We cut gears and make bearing rings, and we sell drive units to builders of robot arms. They need a strain wave gear reducer that also carries the next arm link, so that a joint needs no other output bearing.

The unit sits between parts our customers already make. On the motor side is a housing with an 85 mm H7 register, open inside 68 mm, and sixteen M4 bolts on a 77 mm circle. The housing brings its own face seal. The 14 mm motor shaft has a 5 mm key, runs on its own bearings, which take the thrust, and comes from a 400 W servo rated at 1.27 N m. Customers' pullers use four M5 threads on a 32 mm circle in the input. On the arm side is a closed flange with a 110 mm H7 register and twelve M4 bolts on a 102 mm circle. All bolts are class 12.9.

Joints reverse all day indoors, next to clean work, so grease must not get out. The arm hangs off to one side and tilts the output.

We cannot grind a bore under 3 mm, and our gear tools cut involutes only.

| Target | Value |
|---|---|
| Ratio | 100 |
| Output torque, rated at 2,000 rpm input | 67 N m |
| Output torque at start and stop | 157 N m |
| Output torque, momentary | 284 N m |
| Load on the output | 150 N m tilt with 1 kN radial |
| Backlash | 1 arc minute at most |
| Life at rated torque and speed | 7,000 h |
| Length over everything | 42 mm at most |
| Mass | 1.5 kg at most |
| Volume | 5,000 a year |
| Cost to make | 160 euro at most |

**Design reasoning**

## What the joint asks

The rated output is 67 N m at 20 rpm. An ideal gear would need 67 / 100 = 0.67 N m at the input. The servo gives 1.27 N m, so efficiency may fall to 53% before the motor is short. I expect about 0.9 N m, still to be tested. Starts at 157 N m need at least 1.57 N m and use the servo's short-time torque. The 284 N m is a shock from outside.

The flexible gear bends twice per input turn. In 7,000 h that is 7,000 × 60 × 2,000 × 2 = 1.7 billion bends, so it must stay below its endurance limit.

## Fitting between two bolt circles

The customers' bolts fix the layout. Between the threads on the 77 mm circle and the holes on the 102 mm circle, only 8.25 mm of radius is free. The rollers' track takes 8.9 mm, so it reaches in behind the threads. The gearing must lie inside the 77 mm circle.

| Choice | Taken | Weighed against it | Why it loses |
|---|---|---|---|
| Flexible gear | Hat, with its rim turned outward | Cup, bolted through its floor | At a 22.5 mm radius, 284 N m needs 12.6 kN of grip; under the arm's bolts, at 51 mm, it needs 5.6 kN. A cup also needs an extra plate out to the arm's bolts |
| Output bearing | One row of crossed rollers | Two thin ball bearings, 85 × 110 × 13 | They are 26 mm wide, and already fill the 110 mm register |
| Way in for the rollers | Plugged hole in a one-piece ring | Outer ring split in two | Its preload would depend on how the customer tightens the bolts |
| Input | Rigid, keyed | Sliding cross coupling | It costs more pieces; the motor shaft has its own bearings |

The body is 34 mm long. The fixed side is the inner bearing ring with the circular spline in front of it. The output is the outer ring with the flexspline's rim behind it.

## Two teeth in two hundred

A two-lobed wave needs a difference of two teeth, so a ratio of 100 takes 200 teeth on the flexspline and 202 on the circular spline. Three lobes would need 300 and 303 on the same circle, and teeth a third smaller.

At module 0.3 with large profile shifts, the teeth lie between diameters of 62.7 and 64.6 mm. That leaves 3.95 mm of iron inside the M4 holes, and 3.75 mm at the groove in front of the teeth. The cam lifts the tube by 0.31 mm. On the long axis the teeth mesh 0.41 mm deep; on the short axis they pass 0.21 mm clear.

The tube flexes as a cone, lifting about 0.24 mm at the rear of the teeth and 0.38 mm at the front. The flexspline's flanks are therefore hobbed with a 0.3° taper each way from a crown. The circular spline's teeth stay straight, so one broach cuts them. Their heads are rounded by 0.12 mm to let the next tooth enter under load. That curve leaves the involute, which is all our gear tools cut, so it takes a special broach, still to be quoted.

## A tube that bends and a rim that does not

The tube wall is 0.4 mm. The oval bends it by 206,000 × 0.2 × 3 × 0.31 / 30.9² = 40 MPa; a wall twice as thick would see twice that. Under the tooth roots the wall is 0.67 mm, and the same sum gives 67 MPa, and 82 MPa at the front with its 0.38 mm of lift, before the notch of the root is counted. The diaphragm is 0.3 mm thick, with a 0.26 mm waist that takes bending away from the knee. At its inner edge, 157 N m gives 157,000 / (2π × 33.1² × 0.3) = 76 MPa of shear, and 284 N m gives 138 MPa.

The knee is the critical place. I estimate 230 MPa of bending each way, against about 310 MPa that the toughened steel bears indefinitely. With the shear at 157 N m it comes to √(230² + 3 × 76²) = 265 MPa. The notch at the tooth roots has yet to be worked out.

## The wave generator

Thin ball bearings that can be bent oval are sold ready-made, so I buy one: 45.212 mm bore, 61.341 mm outside. The cam's seat is 0.015 mm over the bore. This takes up the bearing's clearance, so the full lift reaches the teeth and backlash stays small. A shoulder and a screwed front disc hold the inner ring. A thin flange behind the balls stops the cage from walking out. Nothing in the unit holds the cam along the motor shaft, so we must ask the customers what fixes it there; the shaft's own bearings take the thrust.

## The output bearing

Forty-two rollers, 6.3 mm in diameter, run on an 85.3 mm circle and lean 45° in and out by turns. The static rating is 44 × 0.948 × 42 × 5.8 × 6.3 × cos 45° = 45 kN. Tilt and radial load together make 2 × 150 / 0.0853 + 1,000 = 4.5 kN, a tenth of that.

A crossed roller is 8.6 mm across its corners, so it enters through a 9 mm radial hole in the inner ring. A plug closes the hole and carries the missing piece of raceway. Its dowel pin is 3.18 mm, because we cannot grind a seat under 3 mm.

## Materials and processes at 5,000 a year

| Piece | Material | Process |
|---|---|---|
| Outer and inner ring | 100Cr6 | forged, turned, drilled, induction hardened, ground |
| Loading plug | 100Cr6 | turned, milled, hardened, ground |
| Circular spline | ductile iron | sand cast, turned, drilled, broached, ground |
| Flexspline | 42CrMo4 | forged and toughened, turned, drilled, countersunk, hobbed, ground, peened |
| Cam | C45 | turned, drilled, oval and bore finished in one clamping, keyway broached |
| Front disc | C45 | turned, drilled, countersunk, broached |

The cost aim decides the circular spline: an iron casting with through teeth, broached in one pass, instead of a forged ring with teeth shaped one by one. It also rules out the coupling. The flexspline is toughened before any cut, so its thin wall never sees a quench.

Rollers, wave bearing, seals, screws and the pin are bought.

## Keeping the grease in

A lip seal, 85 × 95 × 4.5, closes the gap between the rings. O-rings seal the inner ring to the circular spline, the outer ring to the rim, and the rim to the arm. All lie inside the arm's bolt circle. The housing's own face seal closes the front. Between the 68 mm opening and our M3 counterbores it has only 1.35 mm of face, so its place is a question to the customers. The unit has no cables or hoses; the customer's pass outside it.

## Putting it together

1. Lay the outer ring round the inner ring on a stepped nest. Feed the rollers through the hole, turning the outer ring to carry them round.
2. Push in the plug, press in its pin from behind, then press in the lip seal.
3. Fit the small O-ring and the circular spline, with four M3 screws.
4. Grease the rollers and the teeth, and lay an O-ring in the outer ring. Spread the flexspline's mouth with an oval mandrel and push it in from behind. Four countersunk M2.5 screws hold its rim.
5. Press the wave bearing onto the cam and screw on the disc. Grease the wave generator and push it in from the front. Last, lay the rear O-ring in the rim.

For service, the wave generator draws out forward by its M5 threads.

## Check against the brief

| Target | Verdict |
|---|---|
| Ratio 100 | Met: 200 / 2 |
| 67 and 157 N m | To be tested; the knee's endurance decides |
| 284 N m | To be tested for teeth jumping. At 5.5 kN a bolt and friction of 0.12, the arm's bolts hold 12 × 5.5 × 0.12 × 51 = 404 N m and the housing's 407 N m |
| Tilt and radial load | Met: a tenth of the bearing's static rating; its dynamic rating of 30 kN gives (30 / 4.5)^(10/3) = 560 million turns, against 7,000 × 60 × 20 = 8.4 million. The tilt adds 4 × 150 / (12 × 0.102) = 490 N at the worst arm bolt, and as much at the housing's, against 5.5 kN of preload |
| Backlash 1 arc minute | To be tested. With 0.002 mm at each flank, 0.004 mm at a 32 mm radius is 26 arc seconds |
| 7,000 h | To be tested, wave bearing included |
| Length 42 mm | Met: 34 mm bolted up, 34.5 mm while the rear O-ring is not yet squeezed |
| Mass 1.5 kg | Met by estimate: 0.54 fixed side, 0.55 output and 0.19 wave generator, about 1.3 kg |
| Grease tight | To be tested |
| 160 euro | Not costed: quotes and machine times are still to be added up; the cast, broached ring, the bought wave bearing and the rigid input serve it |

Weak spots still open:

- The rigid input tolerates only about 0.02 mm off centre. The housing's H7 register on our h7 ring can leave 0.035 mm, so the register alone is not enough: the fitter must centre the unit with a dial gauge before tightening the bolts. If the customers won't do that, the cam needs the sliding coupling after all; this is still to be settled with them.
- The plug leaves a seam in the raceway. It needs holes ground to a position of 0.01 mm. How high a step that allows, and what it costs in life, must be worked out before release.

## Screw heads flush with the rim

The flange our customers already make has no pockets for screw heads. M3 cap screws in the rim would stand 3 mm out of the rear face, and the unit couldn't lie flat on the arm. The four rim screws are therefore countersunk M2.5, flush with the rim. Between the O-ring's groove and the rim's chamfer 6.4 mm is free, and a countersink for M3 would take 6.3 mm of it. One for M2.5 takes 5.5 mm and, on a circle of 101.2 mm, leaves about 0.45 mm on each side. Whether these screws hold the rim against the squeezed O-ring until the arm is bolted on has to be tested.

design.py (build123d, millimetres) builds the pieces and their assembly, and ends with product, the parts list, where each made piece names the folder of its shop programs. Its other words: bodies: what moves as one, the first standing still; joins: how the copies of a body hold; joints: a tree, each at 0 in the pose drawn; flexible: thin and springy; couples: gears, screws, belts and cables; order: each copy with the way it comes from, and how far; show: about six seconds of the product at work; stands: false if it is held, hung or bolted down; mounted: what a wall, door or bench holds; hosted: borne by the machine named in part_of; bends: pressed aside as the other moves; part_of: the larger machine; yearly: how many are made in a year; spec: the ratings, loads, sizes and flows of such a product; tolerances: datums, sizes and fits that matter, by piece.

FILE: design.py
"""Hat-type strain wave gear unit, frame size 25, ratio 100, with a rigid keyed input and a crossed roller output bearing.

Every piece is built about Z, with +Z toward the input face.
"""
from math import acos, cos, degrees, pi, radians, sin, sqrt, tan

from build123d import *


# Body
FLANGE_D = 110  # pilot 110 h7
FLANGE_LENGTH = 22
RING_D = 85  # pilot 85 h7; it centres the motor, and runs true to the circular spline's teeth
LENGTH = 34
EDGE, FINE_EDGE = 0.3, 0.2
SEAM_EDGE = 0.1
LEAD_IN = 0.5
ROOT_R = 0.5  # inside corners of the hardened rings
GEAR_PLAY = 0.01  # on the ground pilots of both gears; the mesh bears 0.02 off centre

# Screw holes
M2_5, M3, M4, M5 = 2.5, 3, 4, 5
PITCH = {M2_5: 0.45, M3: 0.5, M4: 0.7, M5: 0.8}
M2_5_CLEAR, M3_CLEAR, M4_CLEAR = 2.9, 3.4, 4.5
M2_5_DEPTH, M3_DEPTH, M4_DEPTH = 6, 6, 8
DRILL_PAST = 1.5  # core hole beyond a blind thread
DRILL_POINT = 140
COUNTERSINK_D = {M2_5: 5.5, M3: 6.3}  # ISO 15065
COUNTERBORE_D, COUNTERBORE_DEPTH = 6.3, 3.2
FLANGE_CIRCLE, FLANGE_HOLES = 102, 12
RING_CIRCLE, RING_HOLES = 77, 16
CAM_CIRCLE = 32
SCREWS = 4  # in each set
SPLINE_SCREW_ANGLE = -180 / RING_HOLES
DISC_SCREW_ANGLE = 45
RIM_SCREW_CIRCLE, RIM_SCREW_ANGLE = 101.2, 45  # midway between the O-ring's groove and the rim's chamfer
FLANGE_HOLE_ANGLE = 180 / FLANGE_HOLES  # from a rim screw

# Cross-recess countersunk screws, ISO 7046
FLAT_HEAD_D, FLAT_HEAD_RIM = {M2_5: 4.7, M3: 5.5}, 0.4  # the heads are 1.5 and 1.65 high
CROSS_SPAN, CROSS_WIDTH, CROSS_DEPTH = {M2_5: 2.9, M3: 3.2}, 0.6, 1.8
FLAT_HEAD_SUNK = (COUNTERSINK_D[M3] - FLAT_HEAD_D[M3]) / 2 - FLAT_HEAD_RIM  # the same for M2.5
DISC_SCREW_LENGTH, RIM_SCREW_LENGTH = 8, 8

# Socket cap screws, ISO 4762 M3, class 12.9
CAP_HEAD_D, CAP_HEAD_HEIGHT, CAP_KEY, CAP_KEY_DEPTH = 5.5, 3, 2.5, 1.65
SPLINE_SCREW_LENGTH = 12

# Gearing. The tube flexes as a cone, so its teeth lift 0.24 at the rear and 0.38 at the front. They are hobbed thinner toward the front to suit,
# and bear along the straight teeth of the circular spline. About 56 teeth share the rated torque.
MODULE, PRESSURE_ANGLE = 0.3, 20
FLEX_TEETH, SPLINE_TEETH = 200, 202
RATIO = FLEX_TEETH / (SPLINE_TEETH - FLEX_TEETH)
WAVE = 0.31  # the cam's lift: at the balls the teeth stand 0.41 deep in mesh on its long axis, and 0.21 clear on its short one
FLEX_SHIFT, SPLINE_SHIFT = 5.6, 6.22  # profile shifts, for under 30 seconds of arc of backlash
FLEX_EXTRA = 0.14  # on the thickness of the flexspline's teeth, at their crown and on the pitch circle; it blunts their tips
CROWN_Z, FLANK_TAPER = 23.5, 0.3  # each flank falls away from the crown at this angle: forward for the cone, backward as end relief
FLEX_ROOT_D, FLEX_FORM_D, FLEX_TIP_D, ROOT_FLARE = 62.68, 63, 63.7, 0.06
SPLINE_TIP_D, SPLINE_FORM_D, SPLINE_ROOT_D = 63.5, 63.8, 64.6
TIP_RELIEF = 0.12  # rounds the spline's heads: entering tips stay 0.02 clear at the momentary torque
OVERRUN, HEAD_OVERRUN = 0.1, 1.1  # of the tooth outlines past the tips: the flexspline's in mm, the spline's as its reach from the foot of its head, in heights of that head
TOOTH_WIDTH = 11
MESH_GROOVE_INNER_D, MESH_GROOVE_OUTER_D, MESH_GROOVE_DEPTH = 62.6, 65, 1.5  # the teeth end at the floor of this groove

# Crossed roller bearing, full complement: 30 kN dynamic, 45 kN static
OUTER_WIDTH, INNER_WIDTH = 18.7, 19.7
OUTER_BORE, INNER_BORE = 85.6, 64.6
RACE_D = (RING_D + OUTER_BORE) / 2
OUTER_RACE_Z = 7
ROLLERS, ROLLER_D, ROLLER_LENGTH, ROLLER_EDGE = 42, 6.3, 6.2, 0.2  # 2.4 stays free round the track
ROLLER_ROOM = 0.5  # degrees of that slack lie on each side of the last roller, to let it in
ROLLER_PITCH = (360 - 2 * ROLLER_ROOM) / ROLLERS
VEE = ROLLER_D / sqrt(2)  # half the diagonal of the square track; no play: the rollers' size grade is picked for a light preload
RELIEF_WIDTH, RELIEF_REACH = 0.5, 4.5  # wheel relief at the root of each V, from the track's middle
SKIRT_LENGTH, SKIRT_ROOT_R = 3.2, 0.2  # the outer ring reaches back round the flexspline's rim and centres it, 0.1 short of the mounting face
SKIRT_BORE = 108.2

# Loading plug: a lapped fit in a radial hole of the inner ring, pinned, and flush with both flanks
PLUG_ANGLE = 90 + 180 / RING_HOLES  # midway between two threads
PLUG_D, PLUG_PLAY, PLUG_SHORT = 9, 0.005, 0.1
PLUG_START, PLUG_END = INNER_BORE / 2 + PLUG_SHORT, RING_D / 2 - PLUG_SHORT
PIN_D, PIN_LENGTH, PIN_PRESS = 3.18, 14.3, 0.02  # hardened dowel pin 1/8 x 9/16, the smallest whose seat can be ground: pressed into the ring on both sides of the plug
PIN_PLAY = 0.02  # in the plug, which the rollers push back onto the pin, just under the ring's flanks
PIN_DRILL, PIN_SEAT_DEPTH = 2.9, 14.7  # the pin's holes are drilled soft, and ground after hardening
PLUG_TRUE = 0.01  # position of the ground holes that set the plug in the track
PIN_R, PIN_HOLE_DEPTH = 35.2, 15  # midway between the bore and the root of the V

# Circular spline
SPLINE_WIDTH = 10
SPIGOT_D, SPIGOT_LENGTH, SPIGOT_SEAT_DEPTH = 68, 3, 3.5

# Flexspline: the wave bends its knee by 230 MPa each way; the toughened steel bears 310 for good, even as turned
TUBE_BORE, TUBE_WALL = 61.34, 0.4
DIAPHRAGM, DIAPHRAGM_WAIST = 0.3, 0.26  # at its ends, and midway, where it takes the bending off the knee
RIM = FLANGE_LENGTH - OUTER_WIDTH
RIM_D, RIM_BORE = SKIRT_BORE - GEAR_PLAY, 88
KNEE_R, RIM_FILLET, TOOTH_RAMP = 2, 0.8, 3
TUBE_D = TUBE_BORE + 2 * TUBE_WALL
WAIST_START, WAIST_END = TUBE_D / 2 + KNEE_R, RIM_BORE / 2 - RIM_FILLET

# Seals
SEAL_D, SEAL_WIDTH, SEAL_PRESS = 95, 4.5, 0.1  # rotary shaft seal 85 x 95 x 4.5 with a bright steel case, oversize to ISO 6194
SEAL_SHEET, SEAL_RUBBER, SEAL_GAP, LIP_PRESS = 0.7, 0.5, 0.2, 0.15
SEAL_LEAD_ANGLE, CASE_LEAD, LIP_LEAD = 20, 0.7, 1.2  # lead-ins for the case and for the lip
GARTER_D, GARTER_COIL, GARTER_Z = 88, 1.4, 1.4
LIP_ROOM_D, LIP_ROOM_DEPTH = 91, 1
FACE_RING_D, FACE_RING_CORD = 90, 1.8  # O-ring 90 x 1.8
FACE_GROOVE_D, FACE_GROOVE_DEPTH = 94.8, 1.35
SPIGOT_RING_CORD, SPIGOT_RECESS_D, SPIGOT_RECESS_DEPTH = 1, 70.8, 0.75  # O-ring 68 x 1

# Flexible ball bearing, sizes when round
WAVE_BORE, WAVE_D = 45.212, 61.341
WAVE_INNER_D, WAVE_OUTER_BORE = 48.8, 57.8  # two rings 1.8 thick, with grooves a tenth of a ball deep
WAVE_INNER_WIDTH, WAVE_OUTER_WIDTH = 6.35, 9
WAVE_LIP_BORE = 55  # the outer ring's broad front face; its edge bends by about 500 MPa, where the hardened steel bears 700
WAVE_LIP_WIDTH = 1.2
BALLS, BALL_D = 23, 5.556
WAVE_CLEARANCE = 0.015  # normal radial clearance, on the diameter
BALL_CIRCLE = (WAVE_BORE + WAVE_D) / 2
CAGE_BORE, CAGE_D, CAGE_BACK, CAGE_HORN, CAGE_POCKET = 50, 56.4, 4.2, 1.2, 5.7

# Cam and front disc
BORE_D, BORE_LENGTH = 14, 16  # 14 H7
KEY_WIDTH, KEY_ACROSS = 5, 16.3  # keyway 5 JS9, DIN 6885
DISC_D, DISC_SUNK = 47, 2.5
DISC_RIM = (WAVE_OUTER_WIDTH - WAVE_INNER_WIDTH) / 2
PILOT_D, PILOT_LENGTH, PILOT_PLAY = 40, 1.5, 0.04
DISC_WIDTH = DISC_RIM + PILOT_LENGTH
DISC_HOLE_D = 5.3
DISC_SHAFT_GAP = 0.15  # round shaft and key, which pass through the disc and fit in the cam alone
DISC_BORE = BORE_D + 2 * DISC_SHAFT_GAP
CAM_PRESS = 0.015  # seat m5: it takes up the bearing's clearance, so that the whole lift reaches the teeth
CAM_D = WAVE_BORE + CAM_PRESS  # mean of the oval's two axes
CAM_LENGTH = BORE_LENGTH - DISC_RIM
CAM_SEAT_Z = CAM_LENGTH - WAVE_INNER_WIDTH
HUB_D, HUB_LENGTH = 24, 5.5
GUARD_D, GUARD_WIDTH = 53, 1.3  # flange behind the ball cage

# Places along the axis, from the rear mounting face
SPLINE_Z = LENGTH - SPLINE_WIDTH
INNER_Z = SPLINE_Z - INNER_WIDTH
RACE_Z = RIM + OUTER_RACE_Z
INNER_RACE_Z = RACE_Z - INNER_Z
TEETH_END = LENGTH - MESH_GROOVE_DEPTH
TEETH_START = TEETH_END - TOOTH_WIDTH
DISC_FACE_Z = LENGTH - DISC_SUNK
BALL_Z = DISC_FACE_Z - WAVE_OUTER_WIDTH / 2
AXIS_HEIGHT = FLANGE_D / 2

UP = (Align.CENTER, Align.CENTER, Align.MIN)
DOWN = (Align.CENTER, Align.CENTER, Align.MAX)
REAR = Plane(origin=(0, 0, 0), x_dir=(1, 0, 0), z_dir=(0, 0, -1))


def polar(r, angle):
    return r * cos(radians(angle)), r * sin(radians(angle))


def lead_width(length):
    """How far a seal's lead-in of that length runs across."""
    return length * tan(radians(SEAL_LEAD_ANGLE))


def rims(part, *places):
    """The circular edges about Z at each (diameter, z)."""
    return [e for e in part.edges().filter_by(GeomType.CIRCLE) for d, z in places
            if abs(e.radius - d / 2) < 1e-4 and (e.arc_center - Vector(0, 0, z)).length < 1e-4]


def tapped_hole(d, depth):
    """Cutter for a blind thread from z = 0 down, with its core hole and drill point."""
    core, floor = (d - PITCH[d]) / 2, depth + DRILL_PAST
    with BuildPart(mode=Mode.PRIVATE) as hole:
        with BuildSketch(Plane.XZ):
            Polygon((0, 0), (0, -floor - core / tan(radians(DRILL_POINT / 2))), (core, -floor), (core, -depth),
                    (d / 2, -depth), (d / 2, 0), align=None)
        revolve(axis=Axis.Z)
    return hole.part


def track_section(z):
    """The rollers' square track, standing on its corner: each ring takes one V of it."""
    with BuildSketch(Plane.XZ, mode=Mode.PRIVATE) as section:
        with Locations((RACE_D / 2, z)):
            RegularPolygon(VEE, 4)
            Rectangle(2 * RELIEF_REACH, RELIEF_WIDTH)
    return section.sketch


def face_groove():
    """Outline of the groove for an O-ring 90 x 1.8."""
    with BuildSketch(mode=Mode.PRIVATE) as groove:
        Circle(FACE_GROOVE_D / 2)
        Circle(FACE_RING_D / 2, mode=Mode.SUBTRACT)
    return groove.sketch


def loading_hole():
    """Cutter for the radial hole on +X, with a lead-in at the bore, and for the pin's hole across it."""
    r, mouth, pin = PLUG_D / 2, INNER_BORE / 2 + EDGE, (PIN_D - PIN_PRESS) / 2
    with BuildPart(mode=Mode.PRIVATE) as hole:
        with BuildSketch(Plane.XY.offset(INNER_RACE_Z)):
            Polygon((mouth - 1, 0), (RACE_D / 2, 0), (RACE_D / 2, r), (mouth, r), (mouth - 1, r + 1), align=None)
        revolve(axis=Axis((0, 0, INNER_RACE_Z), (1, 0, 0)))
        with Locations((PIN_R, 0, 0)):
            Cylinder(PIN_DRILL / 2, PIN_HOLE_DEPTH, align=UP)
            Cylinder(pin, PIN_SEAT_DEPTH, align=UP)
            Cone(pin + FINE_EDGE, pin, FINE_EDGE, align=UP)
        with Locations((PIN_R, 0, PIN_HOLE_DEPTH)):
            Cone(PIN_DRILL / 2, 0, PIN_DRILL / 2 / tan(radians(DRILL_POINT / 2)), align=UP)
    return hole.part


def keyway(gap=0):
    with BuildSketch(mode=Mode.PRIVATE) as slot:
        Rectangle(KEY_ACROSS - BORE_D / 2 + gap, KEY_WIDTH + 2 * gap, align=(Align.MIN, Align.CENTER))
    return slot.sketch


def gear_corners(teeth, shift, flank):
    """Corners of a ring of teeth (of gaps, in an internal gear), the first on +X. A flank is a list of (diameter, offset from the involute)."""
    def half_angle(d):
        pressure = radians(PRESSURE_ANGLE)
        local = acos(MODULE * teeth * cos(pressure) / d)
        return degrees((pi / 2 + 2 * shift * tan(pressure)) / teeth + tan(pressure) - pressure - tan(local) + local)

    side = [Vector(polar(d / 2, half_angle(d))) + Vector(0, offset) for d, offset in flank]
    tooth = [Vector(corner.X, -corner.Y) for corner in side] + side[::-1]
    return [corner.rotate(Axis.Z, 360 * k / teeth) for k in range(teeth) for corner in tooth]


def flex_outline(z):
    """The flexspline's teeth at that height."""
    extra = FLEX_EXTRA / 2 * FLEX_TIP_D / (MODULE * FLEX_TEETH) - abs(z - CROWN_Z) * tan(radians(FLANK_TAPER))
    return gear_corners(FLEX_TEETH, FLEX_SHIFT, [(FLEX_ROOT_D, extra + ROOT_FLARE), (FLEX_FORM_D, extra), (FLEX_TIP_D + OVERRUN, extra)])


# The spline's flank leaves the involute in a curve: halfway to the tip it has a quarter of the relief.
SPLINE_OUTLINE = gear_corners(SPLINE_TEETH, SPLINE_SHIFT, [
    *[(SPLINE_FORM_D - share * (SPLINE_FORM_D - SPLINE_TIP_D), TIP_RELIEF * share ** 2) for share in (HEAD_OVERRUN, 0.5, 0)], (SPLINE_ROOT_D, 0)])


def make_outer_ring():
    """Output flange and outer ring of the roller bearing. z = 0 is the floor that the flexspline's rim lies on, and a rim screw lies on +X."""
    thread, shoulder = tapped_hole(M2_5, M2_5_DEPTH), OUTER_WIDTH - SEAL_WIDTH
    with BuildPart() as ring:
        with Locations((0, 0, -SKIRT_LENGTH)):
            Cylinder(FLANGE_D / 2, SKIRT_LENGTH + OUTER_WIDTH, align=UP)
        Cylinder(SKIRT_BORE / 2, SKIRT_LENGTH, align=DOWN, mode=Mode.SUBTRACT)
        Hole(OUTER_BORE / 2)
        with Locations((0, 0, OUTER_WIDTH)):  # seal seat with its lead-in, and room for the lip
            Cylinder(SEAL_D / 2, SEAL_WIDTH, align=DOWN, mode=Mode.SUBTRACT)
            Cone(SEAL_D / 2, SEAL_D / 2 + lead_width(CASE_LEAD), CASE_LEAD, align=DOWN, mode=Mode.SUBTRACT)
            Cylinder(LIP_ROOM_D / 2, SEAL_WIDTH + LIP_ROOM_DEPTH, align=DOWN, mode=Mode.SUBTRACT)
        revolve(track_section(OUTER_RACE_Z), Axis.Z, mode=Mode.SUBTRACT)
        extrude(face_groove(), FACE_GROOVE_DEPTH, mode=Mode.SUBTRACT)
        fillet(rims(ring, (SEAL_D, shoulder), (LIP_ROOM_D, shoulder - LIP_ROOM_DEPTH)), ROOT_R)
        fillet(rims(ring, (SKIRT_BORE, 0)), SKIRT_ROOT_R)
        chamfer(rims(ring, (FLANGE_D, OUTER_WIDTH), (OUTER_BORE, 0), (SKIRT_BORE, -SKIRT_LENGTH)), EDGE)
        chamfer(rims(ring, (FLANGE_D, -SKIRT_LENGTH)), FINE_EDGE)
        with PolarLocations(FLANGE_CIRCLE / 2, FLANGE_HOLES, FLANGE_HOLE_ANGLE):
            Hole(M4_CLEAR / 2)
        with Locations(REAR), PolarLocations(RIM_SCREW_CIRCLE / 2, SCREWS):
            add(thread, mode=Mode.SUBTRACT)
    return ring.part


def make_inner_ring():
    """Inner ring of the roller bearing, with the threads for the circular spline and the robot's bolts."""
    bolt_thread, screw_thread = tapped_hole(M4, M4_DEPTH), tapped_hole(M3, M3_DEPTH)
    plug_hole = loading_hole()
    with BuildPart() as ring:
        Cylinder(RING_D / 2, INNER_WIDTH - LIP_LEAD, align=UP)
        with Locations((0, 0, INNER_WIDTH)):  # lead-in for the seal's lip
            Cone(RING_D / 2, RING_D / 2 - lead_width(LIP_LEAD), LIP_LEAD, align=DOWN)
        Hole(INNER_BORE / 2)
        with Locations((0, 0, INNER_WIDTH)):  # spigot seat and O-ring recess
            Cylinder(SPIGOT_D / 2, SPIGOT_SEAT_DEPTH, align=DOWN, mode=Mode.SUBTRACT)
            Cylinder(SPIGOT_RECESS_D / 2, SPIGOT_RECESS_DEPTH, align=DOWN, mode=Mode.SUBTRACT)
        revolve(track_section(INNER_RACE_Z), Axis.Z, mode=Mode.SUBTRACT)
        fillet(rims(ring, (SPIGOT_D, INNER_WIDTH - SPIGOT_SEAT_DEPTH)), ROOT_R)
        chamfer(rims(ring, (RING_D, 0), (INNER_BORE, 0), (SPIGOT_D, INNER_WIDTH - SPIGOT_RECESS_DEPTH)), EDGE)
        with Locations((0, 0, INNER_WIDTH)):
            with PolarLocations(RING_CIRCLE / 2, RING_HOLES):
                add(bolt_thread, mode=Mode.SUBTRACT)
            with PolarLocations(RING_CIRCLE / 2, SCREWS, SPLINE_SCREW_ANGLE):
                add(screw_thread, mode=Mode.SUBTRACT)
        add(plug_hole, rotation=(0, 0, PLUG_ANGLE), mode=Mode.SUBTRACT)
    return ring.part


def make_loading_plug():
    """Closes the loading hole and carries its piece of the raceway; the origin is the middle of the bearing's track."""
    with BuildPart() as plug:
        with BuildSketch(Plane.YZ.offset(PLUG_START)):
            Circle((PLUG_D - PLUG_PLAY) / 2)
        extrude(amount=PLUG_END - PLUG_START)
        chamfer(plug.edges().sort_by(Axis.X)[0], EDGE)
        revolve(track_section(0), Axis.Z, mode=Mode.SUBTRACT)
        with Locations((PIN_R, 0)):
            Hole((PIN_D + PIN_PLAY) / 2)
    return plug.part


def make_circular_spline():
    """The rigid internal gear; z = 0 is the face that lies on the inner ring."""
    spigot = SPIGOT_D - GEAR_PLAY
    with BuildPart() as spline:
        Cylinder(RING_D / 2, SPLINE_WIDTH, align=UP)
        Cylinder(spigot / 2, SPIGOT_LENGTH, align=DOWN)
        with Locations((0, 0, SPLINE_WIDTH)):
            CounterBoreHole(SPLINE_TIP_D / 2, MESH_GROOVE_OUTER_D / 2, MESH_GROOVE_DEPTH)
            with PolarLocations(RING_CIRCLE / 2, RING_HOLES):
                Hole(M4_CLEAR / 2)
            with PolarLocations(RING_CIRCLE / 2, SCREWS, SPLINE_SCREW_ANGLE):
                CounterBoreHole(M3_CLEAR / 2, COUNTERBORE_D / 2, COUNTERBORE_DEPTH)
        chamfer(rims(spline, (RING_D, SPLINE_WIDTH), (spigot, -SPIGOT_LENGTH), (SPLINE_TIP_D, -SPIGOT_LENGTH)), EDGE)
        chamfer(rims(spline, (RING_D, 0)), SEAM_EDGE)
        with BuildSketch(Plane.XY.offset(-SPIGOT_LENGTH)):  # tooth gaps
            Polygon(*SPLINE_OUTLINE, align=None)
        extrude(amount=SPIGOT_LENGTH + SPLINE_WIDTH, mode=Mode.SUBTRACT)
    return spline.part


def flex_gaps():
    """Cutter for the gaps between the flexspline's teeth."""
    with BuildPart(mode=Mode.PRIVATE) as gaps:
        with Locations((0, 0, TEETH_END)):
            Cylinder(RING_D / 2, TOOTH_RAMP + TOOTH_WIDTH, align=DOWN)
        for z in (TEETH_START - TOOTH_RAMP, CROWN_Z, TEETH_END):
            with BuildSketch(Plane.XY.offset(z)):
                Polygon(*flex_outline(z), align=None)
        loft(ruled=True, mode=Mode.SUBTRACT)
    return gaps.part


def make_flexspline():
    """The hat, round as it is made. The wave bearing bends its toothed end by WAVE: out into mesh at two zones, in and clear between them."""
    gaps = flex_gaps()
    with BuildPart() as hat:
        Cylinder(RIM_D / 2, RIM, align=UP)
        with BuildSketch(Plane.XZ):  # tube, toothed band and plain lip
            Polygon((0, RIM), (TUBE_D / 2, RIM), (TUBE_D / 2, TEETH_START - TOOTH_RAMP), (FLEX_TIP_D / 2, TEETH_START),
                    (FLEX_TIP_D / 2, TEETH_END), (MESH_GROOVE_INNER_D / 2, TEETH_END), (MESH_GROOVE_INNER_D / 2, LENGTH), (0, LENGTH), align=None)
        revolve(axis=Axis.Z)
        with Locations(REAR):  # leaves the diaphragm
            CounterBoreHole(TUBE_BORE / 2, RIM_BORE / 2, RIM - DIAPHRAGM)
        fillet(rims(hat, (TUBE_D, RIM)), KNEE_R)
        fillet(rims(hat, (TUBE_BORE, RIM - DIAPHRAGM)), KNEE_R + TUBE_WALL)
        fillet(rims(hat, (RIM_BORE, RIM - DIAPHRAGM)), RIM_FILLET)
        with BuildSketch(Plane.XZ):  # its waist
            with BuildLine():
                SagittaArc((WAIST_END, RIM), (WAIST_START, RIM), DIAPHRAGM - DIAPHRAGM_WAIST)
                Line((WAIST_START, RIM), (WAIST_END, RIM))
            make_face()
        revolve(axis=Axis.Z, mode=Mode.SUBTRACT)
        chamfer(rims(hat, (RIM_D, 0), (RIM_D, RIM), (FLEX_TIP_D, TEETH_END), (TUBE_BORE, LENGTH)), EDGE)
        extrude(face_groove(), FACE_GROOVE_DEPTH, mode=Mode.SUBTRACT)
        with PolarLocations(FLANGE_CIRCLE / 2, FLANGE_HOLES, FLANGE_HOLE_ANGLE):
            Hole(M4_CLEAR / 2)
        with Locations(REAR), PolarLocations(RIM_SCREW_CIRCLE / 2, SCREWS):  # heads flush with the mounting face
            CounterSinkHole(M2_5_CLEAR / 2, COUNTERSINK_D[M2_5] / 2, counter_sink_angle=90)
        add(gaps, mode=Mode.SUBTRACT)
    return hat.part


def make_cam():
    """The wave generator's oval plug, with its long axis through the keyway."""
    floor = CAM_LENGTH - PILOT_LENGTH
    with BuildPart() as cam:
        Cylinder(HUB_D / 2, HUB_LENGTH, align=UP)
        with Locations((0, 0, HUB_LENGTH)):  # cage guard and bearing shoulder
            Cylinder(GUARD_D / 2, GUARD_WIDTH, align=UP)
            Cylinder(DISC_D / 2, CAM_SEAT_Z - HUB_LENGTH, align=UP)
        with BuildSketch(Plane.XY.offset(CAM_SEAT_Z)):
            Ellipse(CAM_D / 2 + WAVE, CAM_D / 2 - WAVE)
        extrude(amount=WAVE_INNER_WIDTH)
        chamfer(cam.edges().sort_by(Axis.Z)[-1], EDGE)
        with Locations((0, 0, CAM_LENGTH)):
            CounterBoreHole(BORE_D / 2, PILOT_D / 2, PILOT_LENGTH)
        chamfer(rims(cam, (HUB_D, 0), (BORE_D, 0), (BORE_D, floor), (PILOT_D, CAM_LENGTH)), EDGE)
        extrude(keyway(), floor, mode=Mode.SUBTRACT)
        with PolarLocations(CAM_CIRCLE / 2, SCREWS):
            Hole(M5 / 2)
        with PolarLocations(CAM_CIRCLE / 2, SCREWS, DISC_SCREW_ANGLE):
            Hole(M3 / 2)
    return cam.part


def make_front_disc():
    """Keeps the wave bearing against the cam's shoulder."""
    pilot = PILOT_D - PILOT_PLAY
    with BuildPart() as disc:
        Cylinder(pilot / 2, PILOT_LENGTH, align=UP)
        with Locations((0, 0, PILOT_LENGTH)):
            Cylinder(DISC_D / 2, DISC_RIM, align=UP)
        Hole(DISC_BORE / 2)
        chamfer(rims(disc, (pilot, 0), (DISC_D, DISC_WIDTH), (DISC_BORE, DISC_WIDTH)), EDGE)
        extrude(keyway(DISC_SHAFT_GAP), DISC_WIDTH, mode=Mode.SUBTRACT)
        with Locations((0, 0, DISC_WIDTH)):
            with PolarLocations(CAM_CIRCLE / 2, SCREWS):
                Hole(DISC_HOLE_D / 2)
            with PolarLocations(CAM_CIRCLE / 2, SCREWS, DISC_SCREW_ANGLE):
                CounterSinkHole(M3_CLEAR / 2, COUNTERSINK_D[M3] / 2, counter_sink_angle=90)
    return disc.part


def wave_ring(bore, outside, width, seat_d, lip_bore=None):
    """A ring of the flexible bearing about its middle plane, oval as it sits on the cam."""
    stretch = 2 * WAVE / seat_d
    with BuildPart() as ring:
        Cylinder(outside / 2, width)
        if lip_bore:
            with Locations(REAR.offset(width / 2)):
                CounterBoreHole(lip_bore / 2, bore / 2, width - WAVE_LIP_WIDTH)
            fillet(rims(ring, (bore, width / 2 - WAVE_LIP_WIDTH)), EDGE)
        else:
            Hole(bore / 2)
        chamfer(rims(ring, (outside, width / 2), (outside, -width / 2), (lip_bore or bore, width / 2), (bore, -width / 2)), EDGE)
        scale(by=(1 + stretch, 1 - stretch, 1))
        with BuildLine() as track:
            EllipticalCenterArc((0, 0), BALL_CIRCLE / 2 + WAVE, BALL_CIRCLE / 2 - WAVE, arc_size=360)
        with BuildSketch(Plane.XZ), Locations((BALL_CIRCLE / 2 + WAVE, 0)):  # groove, with half the clearance on each side of the axis
            Circle((BALL_D + WAVE_CLEARANCE / 2) / 2)
        sweep(path=track.line, mode=Mode.SUBTRACT)
    return ring.part


def make_wave_inner_ring():
    return wave_ring(WAVE_BORE, WAVE_INNER_D, WAVE_INNER_WIDTH, WAVE_BORE)


def make_wave_outer_ring():
    return wave_ring(WAVE_OUTER_BORE, WAVE_D, WAVE_OUTER_WIDTH, WAVE_D, WAVE_LIP_BORE)


def make_ball_cage():
    """Crown cage, snapped over the balls from behind; z = 0 is their middle plane."""
    with BuildPart() as cage:
        with BuildSketch(Plane.XY.offset(-CAGE_BACK)):
            Circle(CAGE_D / 2)
            Circle(CAGE_BORE / 2, mode=Mode.SUBTRACT)
        extrude(amount=CAGE_BACK + CAGE_HORN)
        with PolarLocations(BALL_CIRCLE / 2, BALLS):
            Cylinder(CAGE_POCKET / 2, BALL_D, rotation=(0, 90, 0), mode=Mode.SUBTRACT)
    return cage.part


def make_ball():
    with BuildPart() as ball:
        Sphere(BALL_D / 2)
    return ball.part


def make_roller():
    with BuildPart() as roller:
        Cylinder(ROLLER_D / 2, ROLLER_LENGTH)
        chamfer(roller.edges().filter_by(GeomType.CIRCLE), ROLLER_EDGE)
    return roller.part


def make_plug_pin():
    with BuildPart() as pin:
        Cylinder(PIN_D / 2, PIN_LENGTH, align=UP)
        chamfer(pin.edges().filter_by(GeomType.CIRCLE), EDGE)
    return pin.part


def make_seal_case():
    """The lip seal's steel cup, closed side out and flush with the flange."""
    outside = SEAL_D + SEAL_PRESS
    with BuildPart() as case:
        Cylinder(outside / 2, SEAL_WIDTH, align=UP)
        with Locations(REAR):
            CounterBoreHole(RING_D / 2 + SEAL_GAP, SEAL_D / 2 - SEAL_SHEET, SEAL_WIDTH - SEAL_SHEET)
        chamfer(rims(case, (outside, 0)), LEAD_IN)
    return case.part


def make_seal_lip():
    """Rubber bonded into the cup: a dust lip, and the main lip under the garter spring."""
    shaft, wall, top = RING_D / 2, SEAL_D / 2 - SEAL_SHEET, SEAL_WIDTH - SEAL_SHEET
    back, web, heel = GARTER_D / 2, top - SEAL_RUBBER, GARTER_Z - GARTER_COIL + SEAL_GAP
    with BuildPart() as lip:
        with BuildSketch(Plane.XZ):
            Polygon((shaft - LIP_PRESS, GARTER_Z), (shaft + SEAL_RUBBER, heel), (back + SEAL_GAP, heel), (back, web), (wall, web), (wall, top),
                    (shaft, top), (shaft + SEAL_RUBBER, web - SEAL_RUBBER), align=None)
            with Locations((GARTER_D / 2, GARTER_Z)):
                Circle(GARTER_COIL / 2, mode=Mode.SUBTRACT)
        revolve(axis=Axis.Z)
    return lip.part


def make_seal_garter():
    with BuildPart() as garter:
        Torus(GARTER_D / 2, GARTER_COIL / 2)
    return garter.part


def make_o_ring(bore, cord):
    with BuildPart() as ring:
        Torus((bore + cord) / 2, cord / 2)
    return ring.part


def make_cap_screw(length):
    with BuildPart() as screw:
        Cylinder(CAP_HEAD_D / 2, CAP_HEAD_HEIGHT, align=UP)
        Cylinder(M3 / 2, length, align=DOWN)
        chamfer(rims(screw, (CAP_HEAD_D, CAP_HEAD_HEIGHT), (M3, -length)), EDGE)
        with BuildSketch(Plane.XY.offset(CAP_HEAD_HEIGHT)):
            RegularPolygon(CAP_KEY / 2, 6, major_radius=False)
        extrude(amount=-CAP_KEY_DEPTH, mode=Mode.SUBTRACT)
    return screw.part


def make_flat_screw(d, length):
    """Countersunk screw with a cross recess; z = 0 is the top of its head."""
    head, span = FLAT_HEAD_D[d], CROSS_SPAN[d]
    neck = FLAT_HEAD_RIM + (head - d) / 2
    with BuildPart() as screw:
        with BuildSketch(Plane.XZ):
            Polygon((0, 0), (0, -length), (d / 2, -length), (d / 2, -neck), (head / 2, -FLAT_HEAD_RIM),
                    (head / 2, 0), align=None)
        revolve(axis=Axis.Z)
        chamfer(rims(screw, (d, -length)), EDGE)
        with BuildSketch(Plane.XZ, Plane.YZ):
            Polygon((-span / 2, 0), (-CROSS_WIDTH, -CROSS_DEPTH), (CROSS_WIDTH, -CROSS_DEPTH), (span / 2, 0), align=None)
        extrude(amount=CROSS_WIDTH / 2, both=True, mode=Mode.SUBTRACT)
    return screw.part


def at(z, angle=0, r=0):
    """A place on the unit, which stands on edge with its input face at y = 0, toward -Y."""
    return Location((0, LENGTH, AXIS_HEIGHT), (90, 0, 0)) * Rot(0, 0, angle) * Pos(r, 0, z)


def screw_places(z, circle, first):
    return [at(z) * place for place in PolarLocations(circle / 2, SCREWS, first, rotate=False)]


def roller_angle(k):
    """From the plug, on which the last roller to go in lies."""
    return ROLLER_ROOM + k * ROLLER_PITCH if k else 0


def roller_place(k):
    """Rollers lean 45 degrees out and in by turns."""
    return at(RACE_Z, PLUG_ANGLE + roller_angle(k), RACE_D / 2) * Rot(0, 45 * (-1) ** k, 0)


def ball_place(k):
    angle = 360 * k / BALLS
    return at(BALL_Z, angle, BALL_CIRCLE / 2 + WAVE * cos(radians(2 * angle)))


if __name__ == "__main__":
    roller, ball = make_roller(), make_ball()
    spline_screw = make_cap_screw(SPLINE_SCREW_LENGTH)
    disc_screw, rim_screw = make_flat_screw(M3, DISC_SCREW_LENGTH), make_flat_screw(M2_5, RIM_SCREW_LENGTH)
    face_ring = make_o_ring(FACE_RING_D, FACE_RING_CORD)
    seal_z = FLANGE_LENGTH - SEAL_WIDTH
    assembly = Compound(children=[
        at(INNER_Z) * make_inner_ring(),  # Inner ring-1
        at(RIM, RIM_SCREW_ANGLE) * make_outer_ring(),  # Outer ring-1
        *[roller_place(k) * roller for k in range(ROLLERS)],  # Roller
        at(RACE_Z, PLUG_ANGLE) * make_loading_plug(),  # Loading plug-1
        at(INNER_Z, PLUG_ANGLE, PIN_R) * make_plug_pin(),  # Plug pin-1
        at(seal_z) * make_seal_case(),  # Seal case-1
        at(seal_z) * make_seal_lip(),  # Seal lip-1
        at(seal_z + GARTER_Z) * make_seal_garter(),  # Seal garter-1
        at(SPLINE_Z - SPIGOT_RECESS_DEPTH / 2) * make_o_ring(SPIGOT_D, SPIGOT_RING_CORD),  # Spigot O-ring-1
        at(SPLINE_Z) * make_circular_spline(),  # Circular spline-1
        *[place * spline_screw for place in screw_places(LENGTH - COUNTERBORE_DEPTH, RING_CIRCLE, SPLINE_SCREW_ANGLE)],  # Spline screw
        at(RIM + FACE_GROOVE_DEPTH / 2) * face_ring,  # Face O-ring-1
        at(0, RIM_SCREW_ANGLE) * make_flexspline(),  # Flexspline-1
        *[place * Rot(180, 0, 0) * rim_screw for place in screw_places(FLAT_HEAD_SUNK, RIM_SCREW_CIRCLE, RIM_SCREW_ANGLE)],  # Rim screw
        at(FACE_GROOVE_DEPTH - FACE_RING_CORD / 2) * face_ring,  # Face O-ring-2
        at(DISC_FACE_Z - BORE_LENGTH) * make_cam(),  # Cam-1
        at(BALL_Z) * make_wave_inner_ring(),  # Wave inner ring-1
        *[ball_place(k) * ball for k in range(BALLS)],  # Ball
        at(BALL_Z) * make_ball_cage(),  # Ball cage-1
        at(BALL_Z) * make_wave_outer_ring(),  # Wave outer ring-1
        at(DISC_FACE_Z - DISC_WIDTH) * make_front_disc(),  # Front disc-1
        *[place * disc_screw for place in screw_places(DISC_FACE_Z - FLAT_HEAD_SUNK, CAM_CIRCLE, DISC_SCREW_ANGLE)],  # Disc screw
    ])


def copies(name, count):
    return [f"{name}-{k + 1}" for k in range(count)]


def feed(k):
    """A roller goes out through the loading hole into the track, and is carried round to its place."""
    step = {"put": [f"Roller-{k + 1}"], "from": FROM_BORE, "travel": 2 * PLUG_D}
    if k:
        step["turn"] = {"at": RACE_CENTRE, "axis": FRONT, "angle": -roller_angle(k)}
    return step


FRONT, BACK = [0, -1, 0], [0, 1, 0]
FROM_BORE = [-cos(radians(PLUG_ANGLE)), 0, -sin(radians(PLUG_ANGLE))]
RACE_CENTRE = [0, LENGTH - RACE_Z, AXIS_HEIGHT]
IN_LOADING_HOLE = [*polar(RING_CIRCLE / 2, PLUG_ANGLE), INNER_RACE_Z]
STEEL = "bright steel"  # as ground or turned, and oiled
WAVE_BEARING = f"flexible ball bearing 45.212 x 61.341 x 9, radial clearance {WAVE_CLEARANCE}"
LIP_SEAL = "rotary shaft seal 85 x 95 x 4.5, NBR, steel case"
WAVE_BEARING_PARTS = ["Wave inner ring-1", "Wave outer ring-1", "Ball cage-1", *copies("Ball", BALLS)]
LIP_SEAL_PARTS = ["Seal case-1", "Seal lip-1", "Seal garter-1"]

product = {
    "name": "Strain wave gear unit, hat type, size 25, ratio 100",
    "yearly": 5000,
    "part_of": "robot joint",
    "stands": False,
    "mounted": ["Circular spline-1"],  # by sixteen M4 bolts of the robot's, which reach into the inner ring
    "pieces": {
        "Outer ring": {"folder": "outer_ring", "material": "bearing steel 100Cr6", "finish": STEEL},
        "Inner ring": {"folder": "inner_ring", "material": "bearing steel 100Cr6", "finish": STEEL},
        "Loading plug": {"folder": "loading_plug", "material": "bearing steel 100Cr6", "finish": STEEL},
        "Circular spline": {"folder": "circular_spline", "material": "ductile iron", "finish": STEEL},
        "Flexspline": {"folder": "flexspline", "material": "alloy steel 42CrMo4", "finish": STEEL, "flexible": True},
        "Cam": {"folder": "cam", "material": "steel C45", "finish": STEEL},
        "Front disc": {"folder": "front_disc", "material": "steel C45", "finish": STEEL},
        "Roller": {"bought": f"cylindrical bearing roller {ROLLER_D} x {ROLLER_LENGTH}", "material": "bearing steel 100Cr6", "finish": STEEL},
        "Wave inner ring": {"bought": WAVE_BEARING, "material": "bearing steel 100Cr6", "finish": STEEL},
        "Wave outer ring": {"bought": WAVE_BEARING, "material": "bearing steel 100Cr6", "finish": STEEL},
        "Ball": {"bought": WAVE_BEARING, "material": "bearing steel 100Cr6", "finish": "chrome"},
        "Ball cage": {"bought": WAVE_BEARING, "material": "PA6-GF30", "finish": "black plastic"},
        "Seal case": {"bought": LIP_SEAL, "material": "steel DC01", "finish": STEEL},
        "Seal lip": {"bought": LIP_SEAL, "material": "rubber NBR", "finish": "black rubber"},
        "Seal garter": {"bought": LIP_SEAL, "material": "spring steel", "finish": STEEL, "grams": 1.3},
        "Spigot O-ring": {"bought": "ORING 68x1", "material": "rubber NBR"},
        "Face O-ring": {"bought": "ORING 90x1.8", "material": "rubber NBR"},
        "Spline screw": {"bought": f"ISO4762 M3x{SPLINE_SCREW_LENGTH}", "finish": STEEL},
        "Rim screw": {"bought": f"ISO 7046 M2.5x{RIM_SCREW_LENGTH} countersunk screw, cross recess, with locking patch", "material": "steel", "finish": STEEL,
                      "threads": [{"male": True, "d": M2_5, "pitch": PITCH[M2_5], "from": [0, 0, -CROSS_DEPTH], "to": [0, 0, -RIM_SCREW_LENGTH]}]},
        "Plug pin": {"bought": "ASME B18.8.2 hardened dowel pin 1/8 x 9/16", "material": "bearing steel 100Cr6", "finish": STEEL},
        "Disc screw": {"bought": f"ISO 7046 M3x{DISC_SCREW_LENGTH} countersunk screw, cross recess, with locking patch", "material": "steel", "finish": STEEL,
                       "threads": [{"male": True, "d": M3, "pitch": PITCH[M3], "from": [0, 0, -CROSS_DEPTH], "to": [0, 0, -DISC_SCREW_LENGTH]}]},
    },
    "bodies": {
        "fixed ring": ["Circular spline-1", "Inner ring-1"],
        "flange": ["Outer ring-1", "Flexspline-1", *LIP_SEAL_PARTS, *copies("Face O-ring", 2), *copies("Rim screw", SCREWS)],
        "wave generator": ["Cam-1", "Front disc-1", *WAVE_BEARING_PARTS, *copies("Disc screw", SCREWS)],
    },
    "joins": [
        ["Plug pin-1", "Inner ring-1", "press"],
        ["Seal case-1", "Outer ring-1", "press"],
        ["Wave inner ring-1", "Cam-1", "press"],
        ["Face O-ring-2", "Flexspline-1", "rests"],  # grease sticks it in its groove until the robot's flange squeezes it
    ],
    "joints": [
        # The robot's motor shaft carries the wave generator; the unit is sold without motor, brake, encoder or cable.
        {"name": "input", "type": "hinge", "on": "fixed ring", "moves": "wave generator", "at": [0, LENGTH - BALL_Z, AXIS_HEIGHT], "axis": FRONT, "hosted": True},
        {"name": "output", "type": "hinge", "on": "fixed ring", "moves": "flange", "at": RACE_CENTRE, "axis": FRONT},
    ],
    # Each turn of the cam walks the 200 teeth round the 202, and leaves the flexspline two teeth behind.
    "couples": [{"follows": "output", "drive": "input", "ratio": -1 / RATIO, "between": ["Flexspline-1", "Wave outer ring-1"]}],
    "bends": [["Flexspline-1", "Wave outer ring-1"]],
    "order": [  # The cap screws get thread locker and 2 N m; the countersunk ones bring a locking patch. They hold the unit together; the robot's bolts carry the torque.
        {"put": ["Inner ring-1"]},
        {"put": ["Outer ring-1"], "from": FRONT, "travel": 30},  # both rings lie on one stepped, piloted nest until the track is full
        *[feed(k) for k in reversed(range(ROLLERS))],  # a tube in the hole's lead-in feeds them ready crossed, while the outer ring is turned
        {"put": ["Loading plug-1"], "from": FROM_BORE, "travel": 15},
        {"put": ["Plug pin-1"], "from": BACK, "travel": 20},
        {"put": LIP_SEAL_PARTS, "from": FRONT, "travel": 15},
        {"put": ["Spigot O-ring-1"], "from": FRONT, "travel": 10},
        {"put": ["Circular spline-1"], "from": FRONT, "travel": 20},
        {"put": copies("Spline screw", SCREWS), "from": FRONT, "travel": 20},
        {"put": ["Face O-ring-1"], "from": BACK, "travel": 10},
        {"put": ["Flexspline-1"], "from": BACK, "travel": 40},  # an oval mandrel spreads its mouth while the teeth enter
        {"put": copies("Rim screw", SCREWS), "from": BACK, "travel": 15},
        {"group": "wave generator", "steps": [
            {"put": ["Cam-1"]},
            {"put": WAVE_BEARING_PARTS, "from": FRONT, "travel": 15},
            {"put": ["Front disc-1"], "from": FRONT, "travel": 10},
            {"put": copies("Disc screw", SCREWS), "from": FRONT, "travel": 15},
        ]},
        {"put": ["@wave generator"], "from": FRONT, "travel": 30},
        {"put": ["Face O-ring-2"], "from": BACK, "travel": 10},
    ],
    # The spigot's seat and the front face are ground with the raceway, so the plug's holes are placed from them.
    "tolerances": {
        "Inner ring": {
            "datums": [[RING_D / 2 - 1, 0, INNER_WIDTH], [SPIGOT_D / 2, 0, INNER_WIDTH - SPIGOT_LENGTH / 2], IN_LOADING_HOLE],
            "features": [{"at": IN_LOADING_HOLE, "d": PLUG_D, "size": "H6", "position": PLUG_TRUE},
                         *[{"at": [*polar(PIN_R, PLUG_ANGLE), z], "size": "H6", "position": PLUG_TRUE} for z in (1, PIN_LENGTH - 1)]]},
        "Loading plug": {"features": [{"at": [PIN_R, 0, PLUG_D / 4], "size": "H6", "position": PLUG_TRUE}]},
    },
    "show": [
        {"move": {"input": 360}, "seconds": 2, "steady": True},
        {"move": {"input": 4500}, "seconds": 4, "steady": True},
    ],
    "spec": {
        "size": [FLANGE_D, LENGTH + FACE_RING_CORD - FACE_GROOVE_DEPTH, FLANGE_D],  # the rear O-ring stands out until the robot's flange squeezes it
        "grams": 1300,
        "mates": [["Outer ring-1", f"PCD {FLANGE_CIRCLE}"], ["Circular spline-1", f"PCD {RING_CIRCLE}"], ["Cam-1", f"PCD {CAM_CIRCLE}"]],
        "loads": [{"joint": "output", "newton_metres": 284}],  # momentary; 157 at start and stop
        "work": [{"drive": "input", "by": "motor", "out": "output", "travel": 360 / RATIO, "newtons": 67000, "rated": 1270}],  # 67 N m rated, from a 400 W servo
    },
}
